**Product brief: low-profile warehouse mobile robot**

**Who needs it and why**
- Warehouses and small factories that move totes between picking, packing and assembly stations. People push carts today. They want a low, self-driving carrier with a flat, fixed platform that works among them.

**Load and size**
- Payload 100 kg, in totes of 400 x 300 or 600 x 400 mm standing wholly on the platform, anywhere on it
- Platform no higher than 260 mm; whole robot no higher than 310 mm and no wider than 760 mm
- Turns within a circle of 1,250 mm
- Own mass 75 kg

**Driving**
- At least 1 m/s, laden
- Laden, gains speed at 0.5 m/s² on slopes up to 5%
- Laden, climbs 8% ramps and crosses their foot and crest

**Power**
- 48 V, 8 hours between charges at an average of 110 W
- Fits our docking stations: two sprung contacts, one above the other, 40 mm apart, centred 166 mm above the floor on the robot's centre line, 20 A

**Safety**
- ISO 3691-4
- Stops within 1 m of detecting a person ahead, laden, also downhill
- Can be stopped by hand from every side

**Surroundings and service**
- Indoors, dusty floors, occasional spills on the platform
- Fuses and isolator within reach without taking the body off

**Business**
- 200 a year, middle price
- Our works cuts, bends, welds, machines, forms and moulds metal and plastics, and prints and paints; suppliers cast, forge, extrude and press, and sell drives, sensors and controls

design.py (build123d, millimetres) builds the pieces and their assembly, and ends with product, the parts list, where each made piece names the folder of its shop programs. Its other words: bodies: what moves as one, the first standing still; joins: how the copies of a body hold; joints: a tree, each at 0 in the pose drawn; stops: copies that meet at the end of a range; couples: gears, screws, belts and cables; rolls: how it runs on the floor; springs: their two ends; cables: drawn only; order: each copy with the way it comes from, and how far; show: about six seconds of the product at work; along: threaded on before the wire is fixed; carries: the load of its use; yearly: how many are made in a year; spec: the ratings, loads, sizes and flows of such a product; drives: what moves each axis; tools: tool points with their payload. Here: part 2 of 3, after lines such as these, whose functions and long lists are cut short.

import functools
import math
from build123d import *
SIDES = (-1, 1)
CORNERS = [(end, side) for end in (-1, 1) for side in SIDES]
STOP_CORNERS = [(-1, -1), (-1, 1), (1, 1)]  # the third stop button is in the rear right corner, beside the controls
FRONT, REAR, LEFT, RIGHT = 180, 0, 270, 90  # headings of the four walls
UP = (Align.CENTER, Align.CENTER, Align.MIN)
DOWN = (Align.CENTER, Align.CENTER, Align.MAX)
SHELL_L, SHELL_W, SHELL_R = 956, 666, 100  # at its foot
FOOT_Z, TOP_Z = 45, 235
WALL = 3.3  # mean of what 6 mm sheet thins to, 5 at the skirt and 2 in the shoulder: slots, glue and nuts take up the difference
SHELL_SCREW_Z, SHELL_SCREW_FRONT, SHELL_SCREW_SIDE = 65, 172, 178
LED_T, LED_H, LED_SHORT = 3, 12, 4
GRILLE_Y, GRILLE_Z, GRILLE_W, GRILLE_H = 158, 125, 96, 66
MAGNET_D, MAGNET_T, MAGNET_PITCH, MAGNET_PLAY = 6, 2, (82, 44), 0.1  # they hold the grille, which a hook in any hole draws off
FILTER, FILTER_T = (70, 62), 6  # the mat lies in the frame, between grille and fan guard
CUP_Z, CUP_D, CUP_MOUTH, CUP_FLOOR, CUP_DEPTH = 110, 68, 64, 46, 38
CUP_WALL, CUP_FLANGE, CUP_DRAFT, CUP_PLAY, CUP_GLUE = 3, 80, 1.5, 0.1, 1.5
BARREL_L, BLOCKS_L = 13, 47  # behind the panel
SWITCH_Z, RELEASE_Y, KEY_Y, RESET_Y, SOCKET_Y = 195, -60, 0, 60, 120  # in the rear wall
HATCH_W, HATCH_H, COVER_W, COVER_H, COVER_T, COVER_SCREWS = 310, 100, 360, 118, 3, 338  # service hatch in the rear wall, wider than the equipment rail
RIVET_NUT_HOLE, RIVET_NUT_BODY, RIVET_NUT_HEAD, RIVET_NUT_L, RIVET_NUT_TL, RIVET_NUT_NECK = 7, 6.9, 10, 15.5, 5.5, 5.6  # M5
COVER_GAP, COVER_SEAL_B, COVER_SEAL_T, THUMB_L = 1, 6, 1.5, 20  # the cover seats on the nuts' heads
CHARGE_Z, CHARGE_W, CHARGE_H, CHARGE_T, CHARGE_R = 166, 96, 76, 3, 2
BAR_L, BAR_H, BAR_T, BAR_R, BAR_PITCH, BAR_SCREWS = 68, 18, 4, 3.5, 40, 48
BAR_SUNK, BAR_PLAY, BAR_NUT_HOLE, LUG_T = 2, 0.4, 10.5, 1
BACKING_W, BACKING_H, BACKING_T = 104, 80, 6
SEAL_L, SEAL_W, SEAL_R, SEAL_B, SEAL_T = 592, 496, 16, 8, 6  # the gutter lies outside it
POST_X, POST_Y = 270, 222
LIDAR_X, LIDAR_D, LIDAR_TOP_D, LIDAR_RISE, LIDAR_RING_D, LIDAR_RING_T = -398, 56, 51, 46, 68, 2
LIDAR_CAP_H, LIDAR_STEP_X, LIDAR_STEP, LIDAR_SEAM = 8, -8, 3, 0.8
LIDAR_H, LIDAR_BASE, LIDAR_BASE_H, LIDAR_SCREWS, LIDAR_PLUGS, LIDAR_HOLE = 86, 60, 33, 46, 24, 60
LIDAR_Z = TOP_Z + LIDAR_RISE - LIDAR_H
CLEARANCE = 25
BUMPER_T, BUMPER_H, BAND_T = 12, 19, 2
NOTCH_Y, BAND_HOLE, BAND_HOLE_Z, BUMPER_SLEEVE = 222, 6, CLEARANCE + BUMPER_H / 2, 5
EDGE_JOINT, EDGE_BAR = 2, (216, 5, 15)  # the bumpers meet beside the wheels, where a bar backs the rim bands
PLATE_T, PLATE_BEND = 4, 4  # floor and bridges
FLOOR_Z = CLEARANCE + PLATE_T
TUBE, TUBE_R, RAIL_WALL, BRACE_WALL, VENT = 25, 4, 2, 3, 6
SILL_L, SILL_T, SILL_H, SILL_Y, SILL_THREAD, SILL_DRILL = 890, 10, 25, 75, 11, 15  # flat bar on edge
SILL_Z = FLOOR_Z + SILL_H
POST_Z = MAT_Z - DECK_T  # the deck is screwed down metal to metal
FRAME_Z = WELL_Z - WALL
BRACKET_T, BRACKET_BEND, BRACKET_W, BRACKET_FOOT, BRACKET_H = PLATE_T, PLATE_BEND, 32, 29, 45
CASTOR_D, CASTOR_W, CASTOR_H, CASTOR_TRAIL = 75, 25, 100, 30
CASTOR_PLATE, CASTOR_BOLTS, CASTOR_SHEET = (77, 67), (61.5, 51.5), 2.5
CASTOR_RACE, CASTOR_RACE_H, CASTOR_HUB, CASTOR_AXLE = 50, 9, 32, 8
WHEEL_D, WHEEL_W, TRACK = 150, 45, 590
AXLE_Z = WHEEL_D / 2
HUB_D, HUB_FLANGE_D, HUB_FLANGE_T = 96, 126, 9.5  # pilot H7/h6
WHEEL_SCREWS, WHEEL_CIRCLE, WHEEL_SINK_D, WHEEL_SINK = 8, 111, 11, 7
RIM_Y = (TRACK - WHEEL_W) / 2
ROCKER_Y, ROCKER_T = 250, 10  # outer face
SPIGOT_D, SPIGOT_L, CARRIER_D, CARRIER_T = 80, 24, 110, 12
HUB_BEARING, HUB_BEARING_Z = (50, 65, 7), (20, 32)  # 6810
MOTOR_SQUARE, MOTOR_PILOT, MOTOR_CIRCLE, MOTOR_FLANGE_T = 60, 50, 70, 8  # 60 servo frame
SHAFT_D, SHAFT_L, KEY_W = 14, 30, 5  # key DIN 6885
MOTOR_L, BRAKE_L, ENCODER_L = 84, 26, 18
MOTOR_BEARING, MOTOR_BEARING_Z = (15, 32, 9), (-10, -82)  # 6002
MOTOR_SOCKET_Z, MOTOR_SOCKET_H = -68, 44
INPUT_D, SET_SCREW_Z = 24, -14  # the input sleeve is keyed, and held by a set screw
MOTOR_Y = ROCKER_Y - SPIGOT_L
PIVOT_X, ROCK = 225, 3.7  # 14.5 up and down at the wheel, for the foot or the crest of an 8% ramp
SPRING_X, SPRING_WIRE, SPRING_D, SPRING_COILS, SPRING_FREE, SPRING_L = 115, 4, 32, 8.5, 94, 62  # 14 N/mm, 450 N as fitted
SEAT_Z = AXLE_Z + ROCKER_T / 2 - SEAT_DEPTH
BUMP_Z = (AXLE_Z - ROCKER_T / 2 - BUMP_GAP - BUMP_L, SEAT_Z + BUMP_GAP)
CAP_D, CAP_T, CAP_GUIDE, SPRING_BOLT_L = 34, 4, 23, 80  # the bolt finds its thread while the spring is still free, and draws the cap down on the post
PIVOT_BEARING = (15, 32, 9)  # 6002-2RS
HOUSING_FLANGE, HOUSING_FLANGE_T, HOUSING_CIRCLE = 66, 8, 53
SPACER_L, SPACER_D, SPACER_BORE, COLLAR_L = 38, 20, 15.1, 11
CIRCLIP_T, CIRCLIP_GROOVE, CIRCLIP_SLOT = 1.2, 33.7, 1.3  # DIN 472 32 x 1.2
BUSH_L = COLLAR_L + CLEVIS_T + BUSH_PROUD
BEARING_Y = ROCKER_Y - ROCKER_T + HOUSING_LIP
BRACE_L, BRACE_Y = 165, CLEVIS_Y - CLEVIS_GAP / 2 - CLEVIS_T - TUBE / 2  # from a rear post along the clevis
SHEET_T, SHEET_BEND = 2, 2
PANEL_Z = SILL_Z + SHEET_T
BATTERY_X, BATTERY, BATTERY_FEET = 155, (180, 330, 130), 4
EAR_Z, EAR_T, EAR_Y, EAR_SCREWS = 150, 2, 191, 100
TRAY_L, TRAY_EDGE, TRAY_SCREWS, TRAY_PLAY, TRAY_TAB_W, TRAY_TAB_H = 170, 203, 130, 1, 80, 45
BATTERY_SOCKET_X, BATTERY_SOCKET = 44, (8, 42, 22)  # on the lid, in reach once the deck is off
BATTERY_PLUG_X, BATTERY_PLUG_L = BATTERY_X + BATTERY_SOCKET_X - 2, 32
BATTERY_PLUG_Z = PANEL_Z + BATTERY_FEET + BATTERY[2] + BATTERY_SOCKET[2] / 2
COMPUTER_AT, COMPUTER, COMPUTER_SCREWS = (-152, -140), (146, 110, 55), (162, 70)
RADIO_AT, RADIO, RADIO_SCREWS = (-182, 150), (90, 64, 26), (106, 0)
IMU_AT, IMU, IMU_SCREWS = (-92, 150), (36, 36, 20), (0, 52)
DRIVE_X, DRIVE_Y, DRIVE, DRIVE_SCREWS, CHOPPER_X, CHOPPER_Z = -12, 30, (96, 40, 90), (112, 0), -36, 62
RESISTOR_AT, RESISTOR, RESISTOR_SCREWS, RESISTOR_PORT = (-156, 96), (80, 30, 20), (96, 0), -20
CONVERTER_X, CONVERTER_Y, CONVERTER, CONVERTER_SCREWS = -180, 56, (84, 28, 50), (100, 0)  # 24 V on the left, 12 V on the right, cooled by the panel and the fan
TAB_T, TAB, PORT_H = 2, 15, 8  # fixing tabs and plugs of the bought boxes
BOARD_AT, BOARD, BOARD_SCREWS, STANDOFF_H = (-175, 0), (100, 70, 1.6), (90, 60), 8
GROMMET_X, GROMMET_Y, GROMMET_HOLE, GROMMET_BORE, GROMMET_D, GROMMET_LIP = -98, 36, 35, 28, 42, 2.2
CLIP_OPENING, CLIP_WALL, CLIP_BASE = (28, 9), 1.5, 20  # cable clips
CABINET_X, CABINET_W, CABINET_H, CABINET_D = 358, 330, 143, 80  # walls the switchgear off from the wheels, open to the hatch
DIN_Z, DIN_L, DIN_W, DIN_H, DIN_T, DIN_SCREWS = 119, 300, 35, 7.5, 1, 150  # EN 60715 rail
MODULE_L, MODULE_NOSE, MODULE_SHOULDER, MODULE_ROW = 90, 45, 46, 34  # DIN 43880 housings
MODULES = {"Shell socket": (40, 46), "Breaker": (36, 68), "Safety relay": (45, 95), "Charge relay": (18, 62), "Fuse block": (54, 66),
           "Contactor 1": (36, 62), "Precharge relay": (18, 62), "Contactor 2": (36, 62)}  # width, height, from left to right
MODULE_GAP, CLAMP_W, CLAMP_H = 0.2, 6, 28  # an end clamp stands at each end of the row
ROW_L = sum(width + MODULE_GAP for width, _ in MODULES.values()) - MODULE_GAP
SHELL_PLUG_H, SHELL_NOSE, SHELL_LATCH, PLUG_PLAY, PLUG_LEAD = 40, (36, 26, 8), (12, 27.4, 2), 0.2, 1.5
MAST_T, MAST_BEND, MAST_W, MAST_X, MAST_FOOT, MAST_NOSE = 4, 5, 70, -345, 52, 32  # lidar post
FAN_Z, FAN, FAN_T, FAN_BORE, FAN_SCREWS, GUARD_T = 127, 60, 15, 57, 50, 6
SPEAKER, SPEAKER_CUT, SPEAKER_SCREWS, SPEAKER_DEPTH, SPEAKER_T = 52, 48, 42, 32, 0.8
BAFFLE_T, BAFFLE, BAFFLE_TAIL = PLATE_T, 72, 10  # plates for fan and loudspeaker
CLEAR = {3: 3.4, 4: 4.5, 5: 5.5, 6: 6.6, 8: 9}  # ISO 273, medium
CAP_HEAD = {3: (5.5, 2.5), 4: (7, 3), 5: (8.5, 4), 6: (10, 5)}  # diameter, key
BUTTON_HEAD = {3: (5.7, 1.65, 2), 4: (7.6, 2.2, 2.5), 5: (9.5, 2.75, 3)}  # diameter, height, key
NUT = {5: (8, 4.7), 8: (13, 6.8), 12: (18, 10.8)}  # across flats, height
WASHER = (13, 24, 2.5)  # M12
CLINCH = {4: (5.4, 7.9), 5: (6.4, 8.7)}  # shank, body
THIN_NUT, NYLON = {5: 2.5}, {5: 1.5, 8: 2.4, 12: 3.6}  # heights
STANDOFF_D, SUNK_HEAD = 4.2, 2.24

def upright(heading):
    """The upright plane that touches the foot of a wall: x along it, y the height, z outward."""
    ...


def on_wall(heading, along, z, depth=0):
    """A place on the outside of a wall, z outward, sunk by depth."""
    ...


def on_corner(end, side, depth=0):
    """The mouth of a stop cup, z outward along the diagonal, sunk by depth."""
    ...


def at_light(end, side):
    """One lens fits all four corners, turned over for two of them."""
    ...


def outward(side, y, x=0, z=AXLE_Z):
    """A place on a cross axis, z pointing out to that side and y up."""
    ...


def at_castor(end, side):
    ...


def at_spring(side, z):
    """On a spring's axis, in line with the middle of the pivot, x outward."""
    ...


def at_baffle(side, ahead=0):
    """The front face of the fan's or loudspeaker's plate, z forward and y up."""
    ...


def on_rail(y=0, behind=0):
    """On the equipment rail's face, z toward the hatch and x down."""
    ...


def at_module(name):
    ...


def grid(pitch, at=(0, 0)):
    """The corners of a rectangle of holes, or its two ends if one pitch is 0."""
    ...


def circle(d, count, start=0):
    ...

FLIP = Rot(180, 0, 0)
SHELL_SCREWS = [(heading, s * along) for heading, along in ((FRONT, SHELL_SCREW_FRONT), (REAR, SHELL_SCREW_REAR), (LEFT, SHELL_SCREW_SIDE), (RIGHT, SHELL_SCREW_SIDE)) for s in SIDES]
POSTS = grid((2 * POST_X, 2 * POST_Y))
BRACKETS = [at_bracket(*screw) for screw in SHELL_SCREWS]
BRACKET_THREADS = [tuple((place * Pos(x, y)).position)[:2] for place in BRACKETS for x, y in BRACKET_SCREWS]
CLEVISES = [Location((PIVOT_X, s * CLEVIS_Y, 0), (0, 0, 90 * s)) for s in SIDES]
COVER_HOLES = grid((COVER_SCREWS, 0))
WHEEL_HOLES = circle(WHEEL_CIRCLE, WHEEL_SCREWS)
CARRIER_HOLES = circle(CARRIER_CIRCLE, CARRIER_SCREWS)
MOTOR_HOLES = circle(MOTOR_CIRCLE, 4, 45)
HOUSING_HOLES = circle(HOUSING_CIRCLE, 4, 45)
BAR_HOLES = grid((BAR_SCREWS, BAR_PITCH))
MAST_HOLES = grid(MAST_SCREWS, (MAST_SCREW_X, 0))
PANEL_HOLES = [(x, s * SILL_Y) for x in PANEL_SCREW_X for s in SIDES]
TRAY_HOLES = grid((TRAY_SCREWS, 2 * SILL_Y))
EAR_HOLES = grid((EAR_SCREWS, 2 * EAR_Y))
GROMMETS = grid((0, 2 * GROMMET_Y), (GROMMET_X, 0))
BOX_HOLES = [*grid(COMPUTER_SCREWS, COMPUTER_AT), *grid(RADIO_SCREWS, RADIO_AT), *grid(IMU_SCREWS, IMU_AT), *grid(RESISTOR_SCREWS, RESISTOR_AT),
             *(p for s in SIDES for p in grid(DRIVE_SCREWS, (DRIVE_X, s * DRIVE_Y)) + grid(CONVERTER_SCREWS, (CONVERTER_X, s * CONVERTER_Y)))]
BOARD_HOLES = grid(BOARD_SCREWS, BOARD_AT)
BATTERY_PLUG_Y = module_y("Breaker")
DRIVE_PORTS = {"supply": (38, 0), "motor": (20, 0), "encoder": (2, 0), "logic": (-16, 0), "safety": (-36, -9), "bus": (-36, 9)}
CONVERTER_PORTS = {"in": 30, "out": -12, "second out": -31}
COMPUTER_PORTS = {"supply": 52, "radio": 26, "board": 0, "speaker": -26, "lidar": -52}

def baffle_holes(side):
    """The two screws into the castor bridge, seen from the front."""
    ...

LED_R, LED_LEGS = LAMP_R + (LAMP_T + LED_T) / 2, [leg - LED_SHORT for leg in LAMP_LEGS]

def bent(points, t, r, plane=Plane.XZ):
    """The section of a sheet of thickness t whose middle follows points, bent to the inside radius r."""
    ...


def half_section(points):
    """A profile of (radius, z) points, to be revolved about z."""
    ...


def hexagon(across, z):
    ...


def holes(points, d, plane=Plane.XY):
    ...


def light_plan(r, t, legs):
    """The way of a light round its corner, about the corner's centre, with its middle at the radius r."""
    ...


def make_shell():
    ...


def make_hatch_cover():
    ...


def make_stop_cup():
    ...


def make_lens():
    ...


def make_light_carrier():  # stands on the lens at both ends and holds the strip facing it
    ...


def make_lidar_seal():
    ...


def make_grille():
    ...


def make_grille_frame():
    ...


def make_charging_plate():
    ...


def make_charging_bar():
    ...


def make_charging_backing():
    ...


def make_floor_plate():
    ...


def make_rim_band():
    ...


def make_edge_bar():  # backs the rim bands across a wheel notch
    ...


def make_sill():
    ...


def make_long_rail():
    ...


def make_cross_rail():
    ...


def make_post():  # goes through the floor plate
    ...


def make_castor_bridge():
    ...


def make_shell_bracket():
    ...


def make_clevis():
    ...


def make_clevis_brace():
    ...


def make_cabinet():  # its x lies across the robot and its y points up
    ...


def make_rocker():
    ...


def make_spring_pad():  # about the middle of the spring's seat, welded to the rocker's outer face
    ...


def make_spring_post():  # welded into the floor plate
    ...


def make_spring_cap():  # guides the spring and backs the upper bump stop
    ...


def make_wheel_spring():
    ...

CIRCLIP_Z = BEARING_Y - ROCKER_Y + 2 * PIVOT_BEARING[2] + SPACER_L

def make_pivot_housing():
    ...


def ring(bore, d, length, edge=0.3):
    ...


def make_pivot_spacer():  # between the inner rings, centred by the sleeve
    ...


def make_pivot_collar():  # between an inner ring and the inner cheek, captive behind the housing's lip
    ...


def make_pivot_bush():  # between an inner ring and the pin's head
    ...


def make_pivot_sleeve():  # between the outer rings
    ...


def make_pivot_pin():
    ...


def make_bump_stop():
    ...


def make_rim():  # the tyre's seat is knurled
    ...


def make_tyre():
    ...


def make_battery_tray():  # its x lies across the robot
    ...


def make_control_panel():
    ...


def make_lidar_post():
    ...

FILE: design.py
def baffle(side, opening, pitch, thread):
    (x0, y), (x1, _) = baffle_holes(side)
    left, right = min(x0 - BAFFLE_TAIL, -BAFFLE / 2), max(x1 + BAFFLE_TAIL, BAFFLE / 2)
    with BuildPart() as plate:
        with BuildSketch():
            with Locations(((left + right) / 2, (y - BAFFLE_TAIL + BAFFLE / 2) / 2)):
                RectangleRounded(right - left, BAFFLE / 2 - y + BAFFLE_TAIL, 5)
            Circle(opening / 2, mode=Mode.SUBTRACT)
        extrude(amount=-BAFFLE_T)
        with Locations(*baffle_holes(side)):
            Hole(CLEAR[4] / 2)
        with Locations(*grid((pitch, pitch))):
            Hole(thread / 2)
    return plate.part


def make_fan_plate():
    return baffle(1, FAN_BORE, FAN_SCREWS, 4)


def make_speaker_plate():
    return baffle(-1, SPEAKER_CUT, SPEAKER_SCREWS, 3)


def make_motion_board():
    with BuildPart() as board:
        Box(*BOARD, align=UP)
        with Locations(*grid(BOARD_SCREWS)):
            Hole(3.2 / 2)
    return board.part


# Bought: the servo motor, about its flange face, the shaft along +z

def motor_section(z):
    """The square body, its corners scooped out for the flange screws."""
    with BuildSketch(Plane.XY.offset(z)) as section:
        Rectangle(MOTOR_SQUARE, MOTOR_SQUARE)
        with Locations(*circle(MOTOR_CIRCLE + 9, 4, 45)):
            Circle(10, mode=Mode.SUBTRACT)
    return section.sketch


def make_motor_housing():
    with BuildPart() as housing:
        Box(MOTOR_SQUARE, MOTOR_SQUARE, MOTOR_FLANGE_T, align=DOWN)
        Cylinder(SPIGOT_D / 2, MOTOR_FLANGE_T, align=DOWN, mode=Mode.INTERSECT)
        extrude(holes(MOTOR_HOLES, CLEAR[5]), amount=-MOTOR_FLANGE_T, mode=Mode.SUBTRACT)
        extrude(motor_section(-MOTOR_L), amount=MOTOR_L - MOTOR_FLANGE_T)
        Cylinder(MOTOR_PILOT / 2, 3, align=UP)
        with Locations((0, MOTOR_SOCKET_H / 2, MOTOR_SOCKET_Z)):
            Box(20, MOTOR_SOCKET_H, 18)  # keyed plug
        revolve(half_section([(0, 3), (8, 3), (8, -1), (16, -1), (16, -12), (26, -12), (26, -71), (16, -71), (16, -82), (8, -82), (8, -MOTOR_L), (0, -MOTOR_L)]), Axis.Z, mode=Mode.SUBTRACT)
    return housing.part


def make_motor_stator():
    with BuildPart() as stator:
        revolve(half_section([(15.5, -22), (18, -22), (18, -15), (24, -15), (24, -22), (26, -22), (26, -61), (24, -61), (24, -68), (18, -68), (18, -61), (15.5, -61)]), Axis.Z)
    return stator.part


def make_motor_rotor():
    journal, tail = MOTOR_BEARING[0] / 2 - 0.02, -MOTOR_L - BRAKE_L - 10
    with BuildPart() as rotor:
        revolve(half_section([(0, SHAFT_L), (SHAFT_D / 2 - 0.5, SHAFT_L), (SHAFT_D / 2, SHAFT_L - 0.5), (SHAFT_D / 2, 3), (journal, 3), (journal, -10.05), (10, -10.05), (10, -22), (15, -22), (15, -61),
                              (10, -61), (10, -72.95), (journal, -72.95), (journal, -MOTOR_L - 4), (20, -MOTOR_L - 4), (20, -MOTOR_L - 8), (4, -MOTOR_L - 8), (4, tail + 1), (16, tail + 1), (16, tail), (0, tail)]), Axis.Z)
        with Locations((0, SHAFT_D / 2 - 0.5, SHAFT_L - 12)):
            Box(KEY_W, KEY_W, 20)
    return rotor.part


def make_motor_bearing():
    return ring(*MOTOR_BEARING)


def make_motor_brake():
    with BuildPart() as brake:
        extrude(motor_section(-MOTOR_L), amount=-BRAKE_L)
        with Locations((0, MOTOR_SOCKET_H / 2, -MOTOR_L - BRAKE_L / 2)):
            Box(12, MOTOR_SOCKET_H, 12)  # keyed plug
        with Locations((0, 0, -MOTOR_L)):
            CounterBoreHole(4.5, 21, 8.2)  # the disc runs here
    return brake.part


def make_motor_encoder():
    with BuildPart() as encoder:
        with Locations((0, 0, -MOTOR_L - BRAKE_L)):
            Cylinder(MOTOR_SQUARE / 2 - 2, ENCODER_L, align=DOWN)
        fillet(encoder.edges().sort_by(Axis.Z)[0], 2)
        with Locations((0, MOTOR_SOCKET_H / 2, -MOTOR_L - BRAKE_L - ENCODER_L / 2)):
            Box(16, MOTOR_SOCKET_H, 12)  # keyed plug
        with Locations((0, 0, -MOTOR_L - BRAKE_L)):
            Cylinder(18, 12, align=DOWN, mode=Mode.SUBTRACT)
    return encoder.part


# Bought: the hub reducer, about the rocker's outer face

HUB_FACE = RIM_Y - ROCKER_Y
HUB_END = HUB_FACE + WHEEL_W


def make_reducer_carrier():
    spindle, pilot = HUB_BEARING[0] / 2, SPIGOT_D / 2 - 0.02
    with BuildPart() as carrier:
        revolve(half_section([(MOTOR_PILOT / 2 + 0.02, -SPIGOT_L), (pilot - 1, -SPIGOT_L), (pilot, 1 - SPIGOT_L), (pilot, 0), (CARRIER_D / 2, 0), (CARRIER_D / 2, CARRIER_T), (spindle, CARRIER_T), (spindle, 41),
                              (38, 41), (38, 60), (5.1, 60), (5.1, 13), (13, 13), (13, 4 - SPIGOT_L), (MOTOR_PILOT / 2 + 0.02, 4 - SPIGOT_L)]), Axis.Z)
        extrude(holes(CARRIER_HOLES, 6), amount=CARRIER_T, mode=Mode.SUBTRACT)  # M6
        extrude(holes(MOTOR_HOLES, 5, Plane.XY.offset(-SPIGOT_L)), amount=14, mode=Mode.SUBTRACT)  # M5
        extrude(holes([(0, SET_SCREW_Z)], 6, Plane.XZ), amount=SPIGOT_D / 2, mode=Mode.SUBTRACT)  # the way to the set screw
    return carrier.part


def make_reducer_input():
    with BuildPart() as sleeve:
        revolve(half_section([(SHAFT_D / 2, 5 - SPIGOT_L), (INPUT_D / 2, 5 - SPIGOT_L), (INPUT_D / 2, 12), (5, 12), (5, 61), (0, 61), (0, 8), (SHAFT_D / 2, 8)]), Axis.Z)
        with Locations((0, SHAFT_D / 2 - 0.3, 8)):
            Box(KEY_W, KEY_W, SPIGOT_L + 8, align=DOWN, mode=Mode.SUBTRACT)
        extrude(holes([(0, SET_SCREW_Z)], 5, Plane.XZ), amount=INPUT_D / 2, mode=Mode.SUBTRACT)  # M5
    return sleeve.part


def make_reducer_hub():
    seat, pilot, back = HUB_BEARING[1] / 2, HUB_D / 2 - 0.02, HUB_FACE - HUB_FLANGE_T
    with BuildPart() as hub:
        revolve(half_section([(seat, back), (HUB_FLANGE_D / 2, back), (HUB_FLANGE_D / 2, HUB_FACE), (pilot, HUB_FACE), (pilot, HUB_END - 1), (pilot - 1, HUB_END), (42, HUB_END), (41, HUB_END + 2),
                              (0, HUB_END + 2), (0, 62), (40, 62), (40, 40), (seat, 40)]), Axis.Z)
        extrude(holes(WHEEL_HOLES, 6), amount=HUB_FACE, mode=Mode.SUBTRACT)  # M6
        extrude(holes(circle(44, 8), 5, Plane.XY.offset(HUB_END + 2)), amount=-2, mode=Mode.SUBTRACT)  # the end cover's screws
    return hub.part


def make_reducer_bearing():
    return ring(HUB_BEARING[0] + 0.04, *HUB_BEARING[1:])


def make_reducer_seal():
    a, b = HUB_BEARING[0] / 2 + 0.02, HUB_BEARING[1] / 2
    with BuildPart() as seal:
        revolve(half_section([(a + 1, 0), (b, 0), (b, 6), (b - 1.5, 6), (b - 1.5, 1.5), (a + 2.5, 1.5), (a + 1.5, 5), (a, 5), (a - 0.8, 4), (a, 3)]), Axis.Z)
    return seal.part


# Bought: the swivel castor, under the top of its plate, trailing toward +x

CASTOR_WHEEL = Location((CASTOR_TRAIL, 0, CASTOR_D / 2 - CASTOR_H), (90, 0, 0))


def make_castor_plate():
    crown = 2 * CASTOR_SHEET + CASTOR_RACE_H
    with BuildPart() as plate:
        with BuildSketch():
            RectangleRounded(*CASTOR_PLATE, 6)
            with Locations(*grid(CASTOR_BOLTS)):
                Circle(8.2 / 2, mode=Mode.SUBTRACT)
        extrude(amount=-CASTOR_SHEET)
        revolve(half_section([(0, -CASTOR_SHEET), (18, -CASTOR_SHEET), (23, -6.9), (5, -6.9), (5, -crown - 0.2), (7.4, -crown - 0.2), (5, -crown - 2.6), (0, -crown - 2.6)]), Axis.Z)  # upper race and king pin
    return plate.part


def make_castor_fork():
    top, axle, leg = -CASTOR_SHEET - CASTOR_RACE_H, CASTOR_D / 2 - CASTOR_H, (CASTOR_HUB + CASTOR_SHEET) / 2
    with BuildPart() as fork:
        extrude(bent([(-leg, -CASTOR_H), (-leg, top - CASTOR_SHEET / 2), (leg, top - CASTOR_SHEET / 2), (leg, -CASTOR_H)], CASTOR_SHEET, 4, Plane.YZ), amount=CASTOR_D, both=True)
        with BuildSketch(Plane.XZ):
            Polygon((-CASTOR_RACE / 2, top), (-CASTOR_RACE / 2, top - CASTOR_RACE_H), (CASTOR_TRAIL - 7, axle - 7), (CASTOR_TRAIL + 10, axle + 2), (CASTOR_RACE / 2, top), align=None)
            with Locations((CASTOR_TRAIL, axle)):
                Circle(10.5)
        extrude(amount=CASTOR_D, both=True, mode=Mode.INTERSECT)
        with Locations((0, 0, top)):
            Cone(CASTOR_RACE / 2, CASTOR_RACE / 2 - 2, CASTOR_RACE_H / 2, align=UP)  # lower race
            Cylinder(5.1, 3 * CASTOR_RACE_H, mode=Mode.SUBTRACT)
        with Locations(CASTOR_WHEEL):
            Cylinder(CASTOR_AXLE / 2, CASTOR_HUB + 18)
        for z, way in ((leg + CASTOR_SHEET / 2, 1), (-leg - CASTOR_SHEET / 2, -1)):
            extrude(CASTOR_WHEEL * hexagon(NUT[8][0], z), amount=5 * way)
    return fork.part


def make_castor_wheel():
    with BuildPart() as wheel:
        with Locations(CASTOR_WHEEL):
            Cylinder(CASTOR_D / 2, CASTOR_W)
        fillet(wheel.edges().filter_by(GeomType.CIRCLE), 4)
        with Locations(*[CASTOR_WHEEL * Pos(0, 0, s * CASTOR_W / 2) for s in SIDES]):
            Cylinder(CASTOR_D / 3, 15, mode=Mode.SUBTRACT)
        with Locations(CASTOR_WHEEL):
            Cylinder(9, CASTOR_HUB - 0.4)
            Cylinder(CASTOR_AXLE / 2 + 0.1, CASTOR_HUB, mode=Mode.SUBTRACT)
    return wheel.part


# Bought: 22 mm panel devices, about the panel's front face

BARREL_TAIL = [(0, 0), (8.6, 0), (8.6, -2), (9, -2), (8.2, -5), (0, -5)]  # the contact blocks snap over it


def barrel(bezel, height, pocket=0, depth=0):
    with BuildPart() as body:
        Cylinder(bezel / 2, height, align=UP)
        chamfer(body.edges().group_by(Axis.Z)[-1], 1.2)
        Cylinder(22 / 2, BARREL_L, align=DOWN)  # M22 x 1.5
        revolve(half_section([(r, z - BARREL_L) for r, z in BARREL_TAIL]), Axis.Z)
        if pocket:
            with Locations((0, 0, height)):
                Cylinder(pocket / 2, depth, align=DOWN, mode=Mode.SUBTRACT)
    return body.part


def make_stop_body():
    return barrel(29.5, 11, 18.3, 6)


def make_stop_head():
    with BuildPart() as head:
        with Locations((0, 0, 20)):
            Cylinder(40 / 2, 19, align=UP)
        fillet(head.edges().group_by(Axis.Z)[-1], 9)
        fillet(head.edges().group_by(Axis.Z)[0], 1.5)
        with Locations((0, 0, 10)):
            Cylinder(18 / 2, 10, align=UP)
    return head.part


def make_key_switch():  # with the key drawn out, so that it stays within the bumper
    with BuildPart() as switch:
        add(barrel(30, 9, 19, 1))
        Box(2, 8, 18, mode=Mode.SUBTRACT)  # keyway
    return switch.part


def make_push_button():
    with BuildPart() as button:
        add(barrel(29.5, 6, 23.5, 3))
        Cylinder(22.5 / 2, 6, align=UP)
    return button.part


def make_release_button():  # sunk in a guard ring
    with BuildPart() as button:
        add(barrel(31, 13, 24.5, 10))
        Cylinder(22.5 / 2, 6, align=UP)
    return button.part


def make_charger_socket():  # the pins are on the charger's plug
    with BuildPart() as socket:
        add(barrel(29, 6, 18, 12))
        with Locations((0, 0, 6)):
            Cylinder(15 / 2, 12, align=DOWN)  # insulator, over which the plug's shroud slides
            with Locations((0, 18 / 2, 0)):
                Box(3, 2, 12, align=DOWN, mode=Mode.SUBTRACT)  # keyway
            with Locations(*grid((8, 0))):
                Hole(3.2 / 2, 15)  # each pole's sleeve begins 4 down its own bore
            with Locations(*grid((0, 10))):
                Hole(1.8 / 2, 10)  # the pilots break first
        with Locations((0, 0, -BARREL_L)):
            Cylinder(19 / 2, 17, align=DOWN)  # hood over the solder cups
    return socket.part


def make_ring_nut():
    with BuildPart() as nut:
        with BuildSketch():
            Circle(29 / 2)
            with PolarLocations(29 / 2, 12):
                Circle(1.4, mode=Mode.SUBTRACT)
            Circle(22 / 2, mode=Mode.SUBTRACT)
        extrude(amount=-6)
    return nut.part


def make_contact_blocks():
    with BuildPart() as blocks:
        with Locations((0, 0, -BARREL_L)):
            Box(29.5, 29.5, 6, align=DOWN)
        with Locations(*[(x, y, -BARREL_L - 6) for x, y in grid((10, 0))]):
            Box(9.7, 38, BLOCKS_L - BARREL_L - 6, align=DOWN)
        revolve(half_section([(r, z - BARREL_L) for r, z in BARREL_TAIL]), Axis.Z, mode=Mode.SUBTRACT)
        extrude(holes(grid((10, 28)), 6, Plane.XY.offset(-BLOCKS_L)), amount=2, mode=Mode.SUBTRACT)  # terminal screws
    return blocks.part


# Bought: sensors, lights and bumper

def make_lidar():
    collar, cap, rim = LIDAR_H - LIDAR_RISE + 2 * LIDAR_RING_T, LIDAR_H - LIDAR_CAP_H, LIDAR_TOP_D / 2 + 1
    with BuildPart() as lidar:
        revolve(half_section([(0, LIDAR_BASE_H), (LIDAR_D / 2, LIDAR_BASE_H), (LIDAR_D / 2, collar), (LIDAR_TOP_D / 2, cap), (rim, cap), (rim, LIDAR_H - 1.5), (rim - 1.5, LIDAR_H), (0, LIDAR_H)]), Axis.Z)
        revolve(Rot(0, 0, -45) * half_section([(0, collar), (LIDAR_D / 2, collar), (rim, cap), (0, cap)]), Axis.Z, 90)  # spine in its blind quarter
        with Locations((LIDAR_STEP_X, 0, LIDAR_H)):
            Box(LIDAR_D, LIDAR_D, LIDAR_STEP, align=(Align.MAX, Align.CENTER, Align.MAX), mode=Mode.SUBTRACT)
        for s in SIDES:  # seams of the window
            seam = [(s * (r + out), z) for r, z, out in ((LIDAR_D / 2, collar, 1), (LIDAR_D / 2, collar, -LIDAR_SEAM), (LIDAR_TOP_D / 2, cap, -LIDAR_SEAM), (LIDAR_TOP_D / 2, cap, 2))]
            extrude(Rot(0, 0, 90) * half_section(seam), amount=LIDAR_SEAM / 2, both=True, mode=Mode.SUBTRACT)
        with BuildSketch():
            RectangleRounded(LIDAR_BASE, LIDAR_BASE, 6)
        extrude(amount=LIDAR_BASE_H)
        extrude(holes(grid((LIDAR_SCREWS, LIDAR_SCREWS)), 3), amount=8, mode=Mode.SUBTRACT)  # M3
        extrude(holes(grid((LIDAR_PLUGS, 0), (0, LIDAR_BASE_H / 2)), 15, Plane.YZ.offset(LIDAR_BASE / 2)), amount=14)  # M12 plugs
    return lidar.part


def make_led_strip():  # its sticky back is the hollow side
    with BuildPart() as strip:
        extrude(light_plan(LED_R, LED_T, LED_LEGS), amount=LED_H / 2, both=True)
    return strip.part


def foam_tape(length, width, r, b, t):
    with BuildPart() as seal:
        with BuildSketch():
            RectangleRounded(length, width, r)
            RectangleRounded(length - 2 * b, width - 2 * b, r - b, mode=Mode.SUBTRACT)
        extrude(amount=t)
    return seal.part


def make_deck_seal():  # the deck squeezes it by a third
    return foam_tape(SEAL_L, SEAL_W, SEAL_R, SEAL_B, SEAL_T)


def make_hatch_seal():  # the cover squeezes it by a third
    lap = COVER_SEAL_B + 1
    return foam_tape(HATCH_W + 2 * lap + 2, HATCH_H + 2 * lap, lap, COVER_SEAL_B, COVER_SEAL_T)


def make_bumper():
    with BuildPart() as bumper:
        with BuildLine() as way:
            FilletPolyline((EDGE_JOINT / 2, -SHELL_W / 2), (SHELL_L / 2, -SHELL_W / 2), (SHELL_L / 2, SHELL_W / 2), (EDGE_JOINT / 2, SHELL_W / 2), radius=SHELL_R)
        with BuildSketch(Plane.YZ.offset(EDGE_JOINT / 2)) as section:
            with Locations((-(SHELL_W + BUMPER_T) / 2, CLEARANCE + BUMPER_H / 2)):
                Rectangle(BUMPER_T, BUMPER_H)
            fillet(section.vertices().group_by(Axis.X)[0], 5)
        sweep(path=way.wire())
        extrude(holes([(0, BAND_HOLE_Z)], BAND_HOLE - 0.4, upright(REAR)), amount=-BUMPER_SLEEVE)  # moulded sleeve that takes its lead through the band
    return bumper.part


# Bought: battery and electrics

def make_battery():
    length, width, height = BATTERY
    ear = EAR_Z - PANEL_Z
    with BuildPart() as battery:
        with Locations((0, 0, BATTERY_FEET)):
            Box(length, width, height, align=UP)
        fillet(battery.edges().filter_by(Axis.Z), 5)
        with Locations(*grid((0, 1.4 * 2 * SILL_Y))):
            Box(length - 20, 20, BATTERY_FEET, align=UP)
        with Locations((0, 0, ear)):
            Box(EAR_SCREWS + 30, 2 * TRAY_EDGE, EAR_T, align=UP)
        extrude(holes(EAR_HOLES, CLEAR[5], Plane.XY.offset(ear)), amount=EAR_T, mode=Mode.SUBTRACT)
        top = BATTERY_FEET + height
        extrude(bent([(-60, top), (-60, top + 22), (60, top + 22), (60, top)], 5, 8, Plane.YZ), amount=9, both=True)  # handle
        with Locations((BATTERY_SOCKET_X, BATTERY_PLUG_Y, BATTERY_PLUG_Z - PANEL_Z)):
            Box(*BATTERY_SOCKET)  # keyed socket
            with Locations((1, 0, 0)):
                Box(6, 36, 16, mode=Mode.SUBTRACT)
                Box(2, 12, 17, mode=Mode.SUBTRACT)
    return battery.part


def make_battery_plug():
    with BuildPart() as plug:
        Box(BATTERY_PLUG_L, 36, 16, align=(Align.MIN, Align.CENTER, Align.CENTER))
        with Locations((24, 0, 0)):
            Box(8, 40, 19)  # grip
        with Locations((3, 0, 0)):
            Box(2, 12, 17)  # latch
    return plug.part


def cased(size, screws, ports, fins=0):
    """A bought box on z = 0, with fixing tabs, plugs on its top at (x, y), and cooling fins."""
    length, width, height = size
    with BuildPart() as box:
        Box(length, width, height, align=UP)
        fillet(box.edges().filter_by(Axis.Z), 3)
        Box(max(screws[0] + TAB, length - 6), max(screws[1] + TAB, width - 6), TAB_T, align=UP)
        with Locations(*grid(screws)):
            Hole(CLEAR[4] / 2)
        if fins:
            with Locations(*[(0, 10 - width / 2 + 8 * k, height) for k in range(fins)]):
                Box(length, 4, 8, align=DOWN, mode=Mode.SUBTRACT)
        with Locations(*[(x, y, height) for x, y in ports]):
            Box(16, 13, PORT_H, align=UP)
    return box.part


COMPUTER_PORT_Y = COMPUTER[1] / 2 - 13


def make_computer():
    return cased(COMPUTER, COMPUTER_SCREWS, [(x, COMPUTER_PORT_Y) for x in COMPUTER_PORTS.values()], 9)


def make_servo_drive():
    with BuildPart() as drive:
        add(cased(DRIVE, DRIVE_SCREWS, DRIVE_PORTS.values()))
        with Locations((CHOPPER_X, (DRIVE[1] + PORT_H) / 2, CHOPPER_Z)):
            Box(16, PORT_H, 13)  # plug for a brake resistor
    return drive.part


def make_brake_resistor():
    return cased(RESISTOR, RESISTOR_SCREWS, [(RESISTOR_PORT, 0)])


def make_converter():
    return cased(CONVERTER, CONVERTER_SCREWS, [(x, 0) for x in CONVERTER_PORTS.values()])


def make_radio():
    with BuildPart() as radio:
        add(cased(RADIO, RADIO_SCREWS, [(30, -18)]))
        with Locations(*[(x, 20, RADIO[2]) for x in (-30, 30)]):
            Cone(5, 3.5, 105, align=UP)  # aerials
    return radio.part


def make_inertial_unit():
    return cased(IMU, IMU_SCREWS, [(0, 0)])


def make_equipment_rail():
    web, lip = 13, DIN_H - DIN_T / 2
    with BuildPart() as hat:
        extrude(bent([(-DIN_W / 2, lip), (-web, lip), (-web, DIN_T / 2), (web, DIN_T / 2), (web, lip), (DIN_W / 2, lip)], DIN_T, 0.8), amount=DIN_L / 2, both=True)
        with Locations(*grid((0, DIN_SCREWS))):
            Hole(CLEAR[5] / 2)
    return hat.part


def on_hat(*blocks):
    """The section of something that snaps on the rail, whose top is z = 0, from blocks of (length, height)."""
    with BuildSketch(Plane.XZ) as section:
        with Locations((0, -4)):
            for length, height in blocks:
                Rectangle(length, height + 4, align=(Align.CENTER, Align.MIN))
            Rectangle(DIN_W - 1.2, 4, align=(Align.CENTER, Align.MIN), mode=Mode.SUBTRACT)
        Rectangle(DIN_W, DIN_T, align=(Align.CENTER, Align.MAX), mode=Mode.SUBTRACT)
    return section.sketch


def make_end_clamp():
    with BuildPart() as clamp:
        extrude(on_hat((MODULE_NOSE, CLAMP_H)), amount=CLAMP_W / 2, both=True)
    return clamp.part


def module(name, handle=False):
    """A housing on the rail, with a row of terminal screws on each shoulder; the wires enter its ends."""
    width, height = MODULES[name]
    with BuildPart() as housing:
        extrude(on_hat((MODULE_L, MODULE_SHOULDER), (MODULE_NOSE, height)), amount=width / 2, both=True)
        with Locations(*[(x, 0, MODULE_SHOULDER) for x, _ in grid((2 * MODULE_ROW, 0))]):
            Box(14, width - 4, 1, align=DOWN, mode=Mode.SUBTRACT)
        if handle:
            with Locations((-6, 0, height)):
                Box(8, width - 6, 10, align=UP)
    return housing.part


def plug_nose(play=0):
    """What of the shell's plug goes into its socket: one corner cut off as the key, and a latch."""
    length, width, depth = SHELL_NOSE
    with BuildPart() as nose:
        Box(length + 2 * play, width + 2 * play, depth + play, align=DOWN)
        chamfer(nose.edges().filter_by(Axis.Z).group_by(Axis.X)[0][0], 5)
        with Locations((0, 0, -depth / 2)):
            Box(*SHELL_LATCH)
    return nose.part


def make_shell_socket():
    with BuildPart() as socket:
        add(module("Shell socket"))
        with Locations((0, 0, MODULE_SHOULDER)):
            add(plug_nose(PLUG_PLAY), mode=Mode.SUBTRACT)
        chamfer(socket.faces().sort_by(Axis.Z)[-1].inner_wires().sort_by(Axis.X)[1].edges(), PLUG_LEAD)
    return socket.part


def make_shell_plug():
    with BuildPart() as plug:
        Box(MODULE_NOSE + 6, MODULES["Shell socket"][0] - 2, SHELL_PLUG_H, align=UP)
        fillet(plug.edges().filter_by(Axis.Z), 4)
        add(plug_nose())
        chamfer(plug.edges().group_by(Axis.Z)[0], PLUG_LEAD)
    return plug.part


def make_fan_frame():
    with BuildPart() as frame:
        with BuildSketch():
            RectangleRounded(FAN, FAN, 4)
            Circle(FAN_BORE / 2, mode=Mode.SUBTRACT)
        extrude(amount=FAN_T)
        with BuildSketch():
            Circle(14.5)
            with PolarLocations(21.5, 3, 30):
                Rectangle(16, 4)
        extrude(amount=2.4)
        with Locations(*grid((FAN_SCREWS, FAN_SCREWS))):
            Hole(4.3 / 2)
    return frame.part

def make_fan_rotor():
    with BuildPart() as rotor:
        with Locations((0, 0, 2.6)):
            Cylinder(14.5, FAN_T - 3, align=UP)
        with Locations(*[Rot(0, 0, 360 * k / 7) * Location((19.5, 0, 8.6), (38, 0, 0)) for k in range(7)]):
            Box(14, 15, 1)
    return rotor.part


def make_fan_filter():  # grille and guard squeeze it a little
    with BuildPart() as mat:
        with BuildSketch():
            RectangleRounded(*FILTER, 2)
        extrude(amount=-FILTER_T)
    return mat.part


def make_fan_guard():
    with BuildPart() as frame:
        with BuildSketch():
            RectangleRounded(FAN, FAN, 4)
            Circle(FAN_BORE / 2 - 1, mode=Mode.SUBTRACT)
            with GridLocations(9, 0, 5, 1):
                Rectangle(1.5, FAN_BORE)
        extrude(amount=-GUARD_T)
        with Locations(*grid((FAN_SCREWS, FAN_SCREWS))):
            CounterSinkHole(CLEAR[4] / 2, 4 * SUNK_HEAD / 2, counter_sink_angle=90)
    return frame.part


def make_speaker():
    with BuildPart() as speaker:
        with BuildSketch():
            RectangleRounded(SPEAKER, SPEAKER, 5)
            Circle(SPEAKER_CUT / 2 - 2, mode=Mode.SUBTRACT)
            with Locations(*grid((SPEAKER_SCREWS, SPEAKER_SCREWS))):
                Circle(CLEAR[3] / 2, mode=Mode.SUBTRACT)
        extrude(amount=SPEAKER_T)
        revolve(half_section([(0, -8), (8, -12), (19, 0), (21, 2), (SPEAKER_CUT / 2 - 0.6, SPEAKER_T), (SPEAKER_CUT / 2 - 0.6, -2), (19, -18), (20, -18), (20, -SPEAKER_DEPTH), (0, -SPEAKER_DEPTH)]), Axis.Z)
    return speaker.part


def make_ring_terminal():
    with BuildPart() as terminal:
        with BuildSketch():
            Circle(5)
            Rectangle(10, 5, align=(Align.MIN, Align.CENTER))
            Circle(5.3 / 2, mode=Mode.SUBTRACT)
        extrude(amount=LUG_T)
        extrude(holes([(0, 3.2)], 6.4, Plane.YZ.offset(8.5)), amount=13)  # crimp barrel in its sleeve
    return terminal.part


def make_grommet():
    with BuildPart() as grommet:
        bore, groove, lip = GROMMET_BORE / 2, GROMMET_HOLE / 2, GROMMET_D / 2
        revolve(half_section([(bore, -GROMMET_LIP), (lip - 1, -GROMMET_LIP), (lip, 0), (groove, 0), (groove, SHEET_T), (lip, SHEET_T), (lip - 1, SHEET_T + GROMMET_LIP), (bore, SHEET_T + GROMMET_LIP)]), Axis.Z)
    return grommet.part


def make_cable_clip():  # the cables run along x
    width, height = CLIP_OPENING
    with BuildPart() as clip:
        Box(CLIP_BASE, width + 2 * CLIP_WALL, CLIP_WALL, align=UP)
        Box(CLIP_BASE / 2, width + 2 * CLIP_WALL, height + 2 * CLIP_WALL, align=UP)
        with Locations((0, 0, CLIP_WALL)):
            Box(CLIP_BASE, width, height, align=UP, mode=Mode.SUBTRACT)
        with Locations((0, (width + CLIP_WALL) / 2, CLIP_WALL + height)):
            Box(CLIP_BASE, CLIP_WALL, 0.6, align=DOWN, mode=Mode.SUBTRACT)  # its latch opens here
    return clip.part


# Bought: fasteners and bearings

def make_cap_screw(d, length):
    head, key = CAP_HEAD[d]
    with BuildPart() as screw:
        revolve(half_section([(0, -length), (0.4 * d, -length), (d / 2, 0.1 * d - length), (d / 2, 0), (head / 2, 0), (head / 2, 0.9 * d), (head / 2 - 0.1 * d, d), (0, d)]), Axis.Z)
        extrude(hexagon(key, d), amount=-0.55 * d, mode=Mode.SUBTRACT)
    return screw.part


def make_button_screw(d, length):
    head, height, key = BUTTON_HEAD[d]
    with BuildPart() as screw:
        revolve(half_section([(0, -length), (0.4 * d, -length), (d / 2, 0.1 * d - length), (d / 2, 0), (head / 2, 0), (head / 2, 0.15 * height), (0.4 * head, 0.62 * height), (0.22 * head, height), (0, height)]), Axis.Z)
        extrude(hexagon(key, height), amount=-0.6 * height, mode=Mode.SUBTRACT)
    return screw.part


def make_sunk_screw(d, length, key):
    head = SUNK_HEAD * d
    with BuildPart() as screw:
        revolve(half_section([(0, -length), (0.4 * d, -length), (d / 2, 0.1 * d - length), (d / 2, (d - head) / 2), (head / 2, 0), (0, 0)]), Axis.Z)
        extrude(hexagon(key, 0), amount=-0.44 * d, mode=Mode.SUBTRACT)
    return screw.part


def make_set_screw(d):
    with BuildPart() as screw:
        Cylinder(d / 2, d, align=DOWN)
        chamfer(screw.edges().sort_by(Axis.Z)[0], 0.6)
        extrude(hexagon(d / 2, 0), amount=-0.4 * d, mode=Mode.SUBTRACT)
    return screw.part


def make_thumb_screw():  # DIN 653
    with BuildPart() as screw:
        Cylinder(20 / 2, 4, align=UP)
        Cylinder(5 / 2, THUMB_L, align=DOWN)
        chamfer(screw.edges().group_by(Axis.Z)[0] + screw.edges().group_by(Axis.Z)[-1], 0.5)
    return screw.part


def make_rivet_nut():  # without the bulb that setting raises
    with BuildPart() as nut:
        Cylinder(RIVET_NUT_HEAD / 2, COVER_GAP, align=UP)
        Cylinder(RIVET_NUT_BODY / 2, RIVET_NUT_L - COVER_GAP, align=DOWN)
        chamfer(nut.faces().sort_by(Axis.Z)[0].edges(), 0.4)
        with Locations((0, 0, (COVER_GAP - RIVET_NUT_L) / 2 - 0.3)):
            with PolarLocations(RIVET_NUT_BODY / 2, 24):  # straight knurl
                Box(0.3, 0.06 * RIVET_NUT_BODY, RIVET_NUT_L - COVER_GAP - 0.6, mode=Mode.SUBTRACT)
        Cylinder(5 / 2, 3 * RIVET_NUT_L, mode=Mode.SUBTRACT)
        with Locations((0, 0, COVER_GAP - RIVET_NUT_L + RIVET_NUT_TL)):  # the neck that folds
            Cylinder(RIVET_NUT_NECK / 2, RIVET_NUT_L, align=UP, mode=Mode.SUBTRACT)
    return nut.part


def make_hexagon_bolt(length):
    with BuildPart() as bolt:
        Cylinder(8 / 2, length, align=DOWN)
        extrude(hexagon(NUT[8][0], 0), amount=5.3)
    return bolt.part


def make_thin_nut(d):
    with BuildPart() as nut:
        extrude(hexagon(NUT[d][0], 0), amount=THIN_NUT[d])
        Hole(d / 2)
    return nut.part


def make_lock_nut(d):
    across, height = NUT[d]
    with BuildPart() as nut:
        extrude(hexagon(across, 0), amount=height)
        with Locations((0, 0, height)):
            Cone(0.47 * across, 0.4 * across, NYLON[d], align=UP)
        Hole(d / 2)
    return nut.part


def make_washer():
    bore, outside, t = WASHER
    with BuildPart() as washer:
        Cylinder(outside / 2, t, align=UP)
        Hole(bore / 2)
    return washer.part


def make_clinch_nut(d):
    shank, body = CLINCH[d]
    with BuildPart() as nut:
        Cylinder(body / 2, 2, align=UP)
        Cylinder(shank / 2, 0.9, align=DOWN)
        Hole(d / 2)
    return nut.part


def make_magnet():
    with BuildPart() as magnet:
        Cylinder(MAGNET_D / 2, MAGNET_T, align=UP)
        chamfer(magnet.edges().filter_by(GeomType.CIRCLE), 0.15)
    return magnet.part


def make_standoff():
    with BuildPart() as standoff:
        Cylinder(STANDOFF_D / 2, STANDOFF_H, align=UP)
        Hole(3 / 2)
    return standoff.part


def make_bearing_inner():
    return ring(PIVOT_BEARING[0], 20.4, PIVOT_BEARING[2])


def make_bearing_outer():
    bore, outside, width = 20.5, PIVOT_BEARING[1], PIVOT_BEARING[2]
    with BuildPart() as outer:
        add(ring(bore, outside, width))
        with Locations((0, 0, 0), (0, 0, width)):
            Cylinder(13.6, 0.6, mode=Mode.SUBTRACT)  # the seals lie back from the faces
    return outer.part


def make_circlip():
    with BuildPart() as clip:
        with BuildSketch():
            Circle(CIRCLIP_GROOVE / 2)
            with Locations((0, -0.6)):
                Circle(CIRCLIP_GROOVE / 2 - 2.6, mode=Mode.SUBTRACT)
            with Locations(*grid((11.6, 0), (0, -12.6))):
                Circle(2.6)
                Circle(1.25, mode=Mode.SUBTRACT)  # for the pliers
            Rectangle(6.6, CIRCLIP_GROOVE, align=(Align.CENTER, Align.MAX), mode=Mode.SUBTRACT)
        extrude(amount=CIRCLIP_T)
    return clip.part


CHARGE = on_wall(FRONT, 0, CHARGE_Z)
BAR_FACE = CHARGE_T - BAR_SUNK + BAR_T
BACKING_BACK = -WALL - BACKING_T
LUG_Z = BACKING_BACK - THIN_NUT[5]  # a nut clamps each screw to its bar, and the lug lies between two more: no plastic is in the current's way
LUG_HOLES, PLAIN_HOLES = BAR_HOLES[2:], BAR_HOLES[:2]  # a lead hangs on one screw of each bar
KEY, RESET, RELEASE, SOCKET = (on_wall(REAR, y, SWITCH_Z) for y in (KEY_Y, RESET_Y, RELEASE_Y, SOCKET_Y))
HATCH = on_wall(REAR, 0, DIN_Z)
GRILLES = [on_wall(FRONT, -s * GRILLE_Y, GRILLE_Z, WALL) for s in SIDES]
STOPS_AT = [on_corner(*corner, CUP_DEPTH) for corner in STOP_CORNERS]
BOARD_Z = SILL_Z + STANDOFF_H
POWER_Y, BRAKE_LEAD_Y, BUMPER_LEAD_Y, SHELL_LEAD_Y = 129, 97, -50, 295  # cable ways
REAR_LEAD_X, CHARGE_LEAD_X, STOP_LEAD_X, CLIP_PITCH = 431, -350, -438, 230
FLOOR_CLIPS = [*[(x, y) for x in (110, 200) for y in (-BRAKE_LEAD_Y, BRAKE_LEAD_Y, POWER_Y)], *[(x, y) for x in (-30, 200) for y in (-GROMMET_Y, 0, GROMMET_Y)], (-200, 0), (-400, BUMPER_LEAD_Y)]
CLIPS_ACROSS = [(REAR_LEAD_X, -200), (CHARGE_LEAD_X, -200), *grid((0, 280), (STOP_LEAD_X, 0))]
SHELL_CLIPS = [Pos(k * CLIP_PITCH, s * SHELL_LEAD_Y, TOP_Z - WALL) * FLIP for s in SIDES for k in (-1, 0, 1)] + [Location((x, y, TOP_Z - WALL), (0, 0, 90)) * FLIP for x, y in CLIPS_ACROSS]

if __name__ == "__main__":
    m5x8, m4x8, m4x6, m3x6 = make_button_screw(5, 8), make_button_screw(4, 8), make_button_screw(4, 6), make_button_screw(3, 6)
    m5x10, m5x16 = make_button_screw(5, 10), make_cap_screw(5, 16)
    ring_nut, blocks, converter, contactor = make_ring_nut(), make_contact_blocks(), make_converter(), module("Contactor 1")

    def each(piece, places):
        return [place * piece for place in places]

    def both(piece, y, x=0):
        return each(piece, [outward(s, y, x) for s in SIDES])

    def at(points, z=0):
        return [Pos(x, y, z) for x, y in points]

    def on(places, points, z=0, turn=Location()):
        return [place * p * turn for place in places for p in at(points, z)]

    castors = [at_castor(*corner) for corner in CORNERS]
    rockers = [Location((0, y, AXLE_Z), (90, 0, 0)) for y in (ROCKER_T - ROCKER_Y, ROCKER_Y)]
    motors, reducers, wheels = ([outward(s, y) for s in SIDES] for y in (MOTOR_Y, ROCKER_Y, RIM_Y))
    pivots = [outward(s, ROCKER_Y, PIVOT_X) for s in SIDES]
    bearings = [outward(s, y, PIVOT_X) for s in SIDES for y in (BEARING_Y, BEARING_Y + PIVOT_BEARING[2] + SPACER_L)]
    lights = [at_light(*corner) for corner in CORNERS]
    seats = [at_spring(s, SEAT_Z) for s in SIDES]
    clevis_back = BRACE_Y + TUBE / 2

    assembly = Compound(children=[
        Pos(0, 0, CLEARANCE) * make_floor_plate(),  # Floor plate-1
        *each(make_rim_band(), [Rot(0, 0, FRONT), Rot(0, 0, REAR)]),  # Rim band
        *each(make_edge_bar(), at(grid((0, SHELL_W - 2 * BAND_T - EDGE_BAR[1])), FLOOR_Z)),  # Edge bar
        *each(make_sill(), at(grid((0, 2 * SILL_Y)), SILL_Z)),  # Sill
        *each(make_castor_bridge(), [place * Rot(0, 0, FRONT if end < 0 else REAR) for place, (end, _) in zip(castors, CORNERS)]),  # Castor bridge
        *each(make_post(), at(POSTS, POST_Z)),  # Post
        *each(make_long_rail(), at(grid((0, 2 * POST_Y)), FRAME_Z - TUBE / 2)),  # Long rail
        *each(make_cross_rail(), [p * Rot(0, 0, 90) for p in at(grid((2 * POST_X, 0)), FRAME_Z - TUBE / 2)]),  # Cross rail
        *each(make_clevis(), [Pos(0, 0, FLOOR_Z) * place for place in CLEVISES]),  # Clevis
        *each(make_clevis_brace(), at(grid((0, 2 * BRACE_Y), (POST_X - (BRACE_L + TUBE) / 2, 0)), FLOOR_Z + TUBE / 2)),  # Clevis brace
        *each(make_spring_post(), [at_spring(s, FLOOR_Z) for s in SIDES]),  # Spring post
        Location(Plane((CABINET_X, 0, FLOOR_Z + CABINET_H / 2), (0, 1, 0), (1, 0, 0))) * make_cabinet(),  # Cabinet-1
        *each(make_shell_bracket(), [Pos(0, 0, FLOOR_Z) * place for place in BRACKETS]),  # Shell bracket
        *each(m4x8, at(BRACKET_THREADS, FLOOR_Z + BRACKET_T)),  # Bracket screw
        *each(make_bumper(), [Rot(0, 0, FRONT), Rot(0, 0, REAR)]),  # Bumper

        *each(make_castor_plate(), castors),  # Castor plate
        *each(make_castor_fork(), castors),  # Castor fork
        *each(make_castor_wheel(), castors),  # Castor wheel
        *each(make_hexagon_bolt(20), on(castors, grid(CASTOR_BOLTS), PLATE_T)),  # Castor bolt
        *each(make_lock_nut(8), on(castors, grid(CASTOR_BOLTS), -CASTOR_SHEET, FLIP)),  # Castor nut

        *each(make_rocker(), rockers),  # Rocker
        *each(make_spring_pad(), seats),  # Spring pad
        *each(make_pivot_housing(), pivots),  # Pivot housing
        *each(m5x16, on(pivots, HOUSING_HOLES, HOUSING_FLANGE_T)),  # Housing screw
        *each(make_bearing_outer(), bearings),  # Pivot bearing outer
        *each(make_bearing_inner(), bearings),  # Pivot bearing inner
        *both(make_pivot_sleeve(), BEARING_Y + PIVOT_BEARING[2], PIVOT_X),  # Pivot sleeve
        *both(make_pivot_spacer(), BEARING_Y + PIVOT_BEARING[2], PIVOT_X),  # Pivot spacer
        *both(make_circlip(), ROCKER_Y + CIRCLIP_Z, PIVOT_X),  # Circlip
        *both(make_pivot_collar(), BEARING_Y - COLLAR_L, PIVOT_X),  # Pivot collar
        *both(make_pivot_bush(), ROCKER_Y + CIRCLIP_Z, PIVOT_X),  # Pivot bush
        *both(make_pivot_pin(), ROCKER_Y + CIRCLIP_Z + BUSH_L, PIVOT_X),  # Pivot pin
        *each(make_washer(), [outward(s, clevis_back, PIVOT_X) * FLIP for s in SIDES]),  # Pivot washer
        *each(make_lock_nut(12), [outward(s, clevis_back - WASHER[2], PIVOT_X) * FLIP for s in SIDES]),  # Pivot nut
        *each(make_bump_stop(), [at_spring(s, z) for s in SIDES for z in BUMP_Z]),  # Bump stop
        *each(make_wheel_spring(), seats),  # Wheel spring
        *each(make_spring_cap(), [place * Pos(0, 0, SPRING_L) for place in seats]),  # Spring cap
        *each(make_hexagon_bolt(SPRING_BOLT_L), [place * Pos(0, 0, SPRING_L + CAP_T) for place in seats]),  # Spring bolt

        *each(make_reducer_carrier(), reducers),  # Reducer carrier
        *each(make_reducer_input(), reducers),  # Reducer input
        *each(make_reducer_hub(), reducers),  # Reducer hub
        *each(make_reducer_bearing(), [place * Pos(0, 0, z) for place in reducers for z in HUB_BEARING_Z]),  # Reducer bearing
        *both(make_reducer_seal(), RIM_Y - HUB_FLANGE_T),  # Reducer seal
        *each(make_cap_screw(6, 20), on(reducers, CARRIER_HOLES, -ROCKER_T, FLIP)),  # Reducer screw
        *each(make_motor_housing(), motors),  # Motor housing
        *each(make_motor_stator(), motors),  # Motor stator
        *each(make_motor_rotor(), motors),  # Motor rotor
        *each(make_motor_bearing(), [place * Pos(0, 0, z) for place in motors for z in MOTOR_BEARING_Z]),  # Motor bearing
        *each(make_motor_brake(), motors),  # Motor brake
        *each(make_motor_encoder(), motors),  # Motor encoder
        *each(m5x16, on(motors, MOTOR_HOLES, -MOTOR_FLANGE_T, FLIP)),  # Motor screw
        *each(make_set_screw(5), [place * Location((0, -INPUT_D / 2, SET_SCREW_Z), (90, 0, 0)) for place in reducers]),  # Set screw
        *each(make_rim(), wheels),  # Rim
        *each(make_tyre(), wheels),  # Tyre
        *each(make_cap_screw(6, 45), on(wheels, WHEEL_HOLES, WHEEL_W - WHEEL_SINK)),  # Wheel screw

        Location((BATTERY_X, 0, SILL_Z), (0, 0, 90)) * make_battery_tray(),  # Battery tray-1
        *each(m5x8, on([Pos(BATTERY_X, 0)], TRAY_HOLES, PANEL_Z)),  # Tray screw
        *each(make_clinch_nut(5), on([Pos(BATTERY_X, 0)], EAR_HOLES, EAR_Z - SHEET_T, FLIP)),  # Tray nut
        Pos(BATTERY_X, 0, PANEL_Z) * make_battery(),  # Battery-1
        *each(m5x8, on([Pos(BATTERY_X, 0)], EAR_HOLES, EAR_Z + EAR_T)),  # Battery screw
        Pos(BATTERY_PLUG_X, BATTERY_PLUG_Y, BATTERY_PLUG_Z) * make_battery_plug(),  # Battery plug-1

        Pos(0, 0, SILL_Z) * make_control_panel(),  # Control panel-1
        *each(m5x8, at(PANEL_HOLES, PANEL_Z)),  # Panel screw
        *each(make_clinch_nut(4), [p * FLIP for p in at(BOX_HOLES, SILL_Z)]),  # Panel nut
        *each(m4x6, at(BOX_HOLES, PANEL_Z + TAB_T)),  # Box screw
        Pos(*COMPUTER_AT, PANEL_Z) * make_computer(),  # Computer-1
        Pos(*RADIO_AT, PANEL_Z) * make_radio(),  # Radio-1
        Pos(*IMU_AT, PANEL_Z) * make_inertial_unit(),  # Inertial unit-1
        *each(make_servo_drive(), at(grid((0, 2 * DRIVE_Y), (DRIVE_X, 0)), PANEL_Z)),  # Servo drive
        Pos(*RESISTOR_AT, PANEL_Z) * make_brake_resistor(),  # Brake resistor-1
        Pos(CONVERTER_X, -CONVERTER_Y, PANEL_Z) * converter,  # Converter 24 V-1
        Pos(CONVERTER_X, CONVERTER_Y, PANEL_Z) * converter,  # Converter 12 V-1
        *each(make_standoff(), at(BOARD_HOLES, SILL_Z)),  # Standoff
        Pos(*BOARD_AT, BOARD_Z) * make_motion_board(),  # Motion board-1
        *each(m3x6, at(BOARD_HOLES, BOARD_Z + BOARD[2])),  # Board screw
        *each(make_grommet(), at(GROMMETS, SILL_Z)),  # Grommet
        *each(make_cable_clip(), at(FLOOR_CLIPS, FLOOR_Z) + SHELL_CLIPS),  # Cable clip

        on_rail(0, -DIN_H) * make_equipment_rail(),  # Equipment rail-1
        *each(make_button_screw(5, 12), [on_rail(s * DIN_SCREWS / 2, DIN_T - DIN_H) for s in SIDES]),  # Rail screw
        *each(make_lock_nut(5), [on_rail(s * DIN_SCREWS / 2, -DIN_H - SHEET_T) * FLIP for s in SIDES]),  # Rail nut
        at_module("Shell socket") * make_shell_socket(),  # Shell socket-1
        at_module("Shell socket") * Pos(0, 0, MODULE_SHOULDER) * make_shell_plug(),  # Shell plug-1
        at_module("Safety relay") * module("Safety relay"),  # Safety relay-1
        at_module("Breaker") * module("Breaker", handle=True),  # Breaker-1
        at_module("Fuse block") * module("Fuse block"),  # Fuse block-1
        *each(contactor, [at_module("Contactor 1"), at_module("Contactor 2")]),  # Contactor
        at_module("Charge relay") * module("Charge relay"),  # Charge relay-1
        at_module("Precharge relay") * module("Precharge relay"),  # Precharge relay-1
        *each(make_end_clamp(), [on_rail(s * (ROW_L + CLAMP_W) / 2) for s in SIDES]),  # End clamp

        Pos(0, 0, FLOOR_Z) * make_lidar_post(),  # Lidar post-1
        *each(m4x8, at(MAST_HOLES, FLOOR_Z + MAST_T)),  # Post screw
        Pos(LIDAR_X, 0, LIDAR_Z) * make_lidar(),  # Lidar-1
        *each(make_cap_screw(3, 10), on([Pos(LIDAR_X, 0)], grid((LIDAR_SCREWS, LIDAR_SCREWS)), LIDAR_Z - MAST_T, FLIP)),  # Lidar screw
        at_baffle(-1) * make_speaker_plate(),  # Speaker plate-1
        at_baffle(-1) * make_speaker(),  # Speaker-1
        *each(m3x6, on([at_baffle(-1)], grid((SPEAKER_SCREWS, SPEAKER_SCREWS)), SPEAKER_T)),  # Speaker screw
        at_baffle(1) * make_fan_plate(),  # Fan plate-1
        at_baffle(1) * make_fan_frame(),  # Fan frame-1
        at_baffle(1) * make_fan_rotor(),  # Fan rotor-1
        at_baffle(1, FAN_T + GUARD_T) * make_fan_guard(),  # Fan guard-1
        *each(make_sunk_screw(4, 25, 2.5), on([at_baffle(1)], grid((FAN_SCREWS, FAN_SCREWS)), FAN_T + GUARD_T)),  # Fan screw
        *each(m4x8, [at_baffle(s) * p for s in SIDES for p in at(baffle_holes(s))]),  # Plate screw

        Location() * make_shell(),  # Shell-1
        *each(m5x10, [on_wall(h, along, SHELL_SCREW_Z) for h, along in SHELL_SCREWS]),  # Shell screw
        *each(make_rivet_nut(), on([HATCH], COVER_HOLES)),  # Hatch nut
        HATCH * Pos(0, 0, COVER_GAP) * make_hatch_cover(),  # Hatch cover-1
        HATCH * Pos(0, 0, COVER_GAP - COVER_SEAL_T) * make_hatch_seal(),  # Hatch seal-1
        *each(make_thumb_screw(), on([HATCH], COVER_HOLES, COVER_GAP + COVER_T)),  # Hatch screw
        Pos(LIDAR_X, 0, TOP_Z) * make_lidar_seal(),  # Lidar seal-1
        *each(make_lens(), lights),  # Lens
        *each(make_light_carrier(), lights),  # Light carrier
        *each(make_led_strip(), lights),  # LED strip
        *each(make_grille_frame(), GRILLES),  # Grille frame
        *each(make_magnet(), on(GRILLES, grid(MAGNET_PITCH), -MAGNET_T)),  # Grille magnet
        GRILLES[1] * make_fan_filter(),  # Fan filter-1
        *each(make_grille(), GRILLES),  # Grille
        *each(make_stop_cup(), [on_corner(*corner) for corner in STOP_CORNERS]),  # Stop cup
        *each(make_stop_body(), STOPS_AT),  # Stop body
        *each(make_stop_head(), STOPS_AT),  # Stop head
        *each(ring_nut, [place * Pos(0, 0, -CUP_WALL) for place in STOPS_AT]),  # Stop nut
        *each(blocks, STOPS_AT),  # Stop contacts
        CHARGE * make_charging_plate(),  # Charging plate-1
        *each(make_charging_bar(), on([CHARGE], grid((0, BAR_PITCH)), BAR_FACE)),  # Charging bar
        CHARGE * Pos(0, 0, BACKING_BACK) * make_charging_backing(),  # Charging backing-1
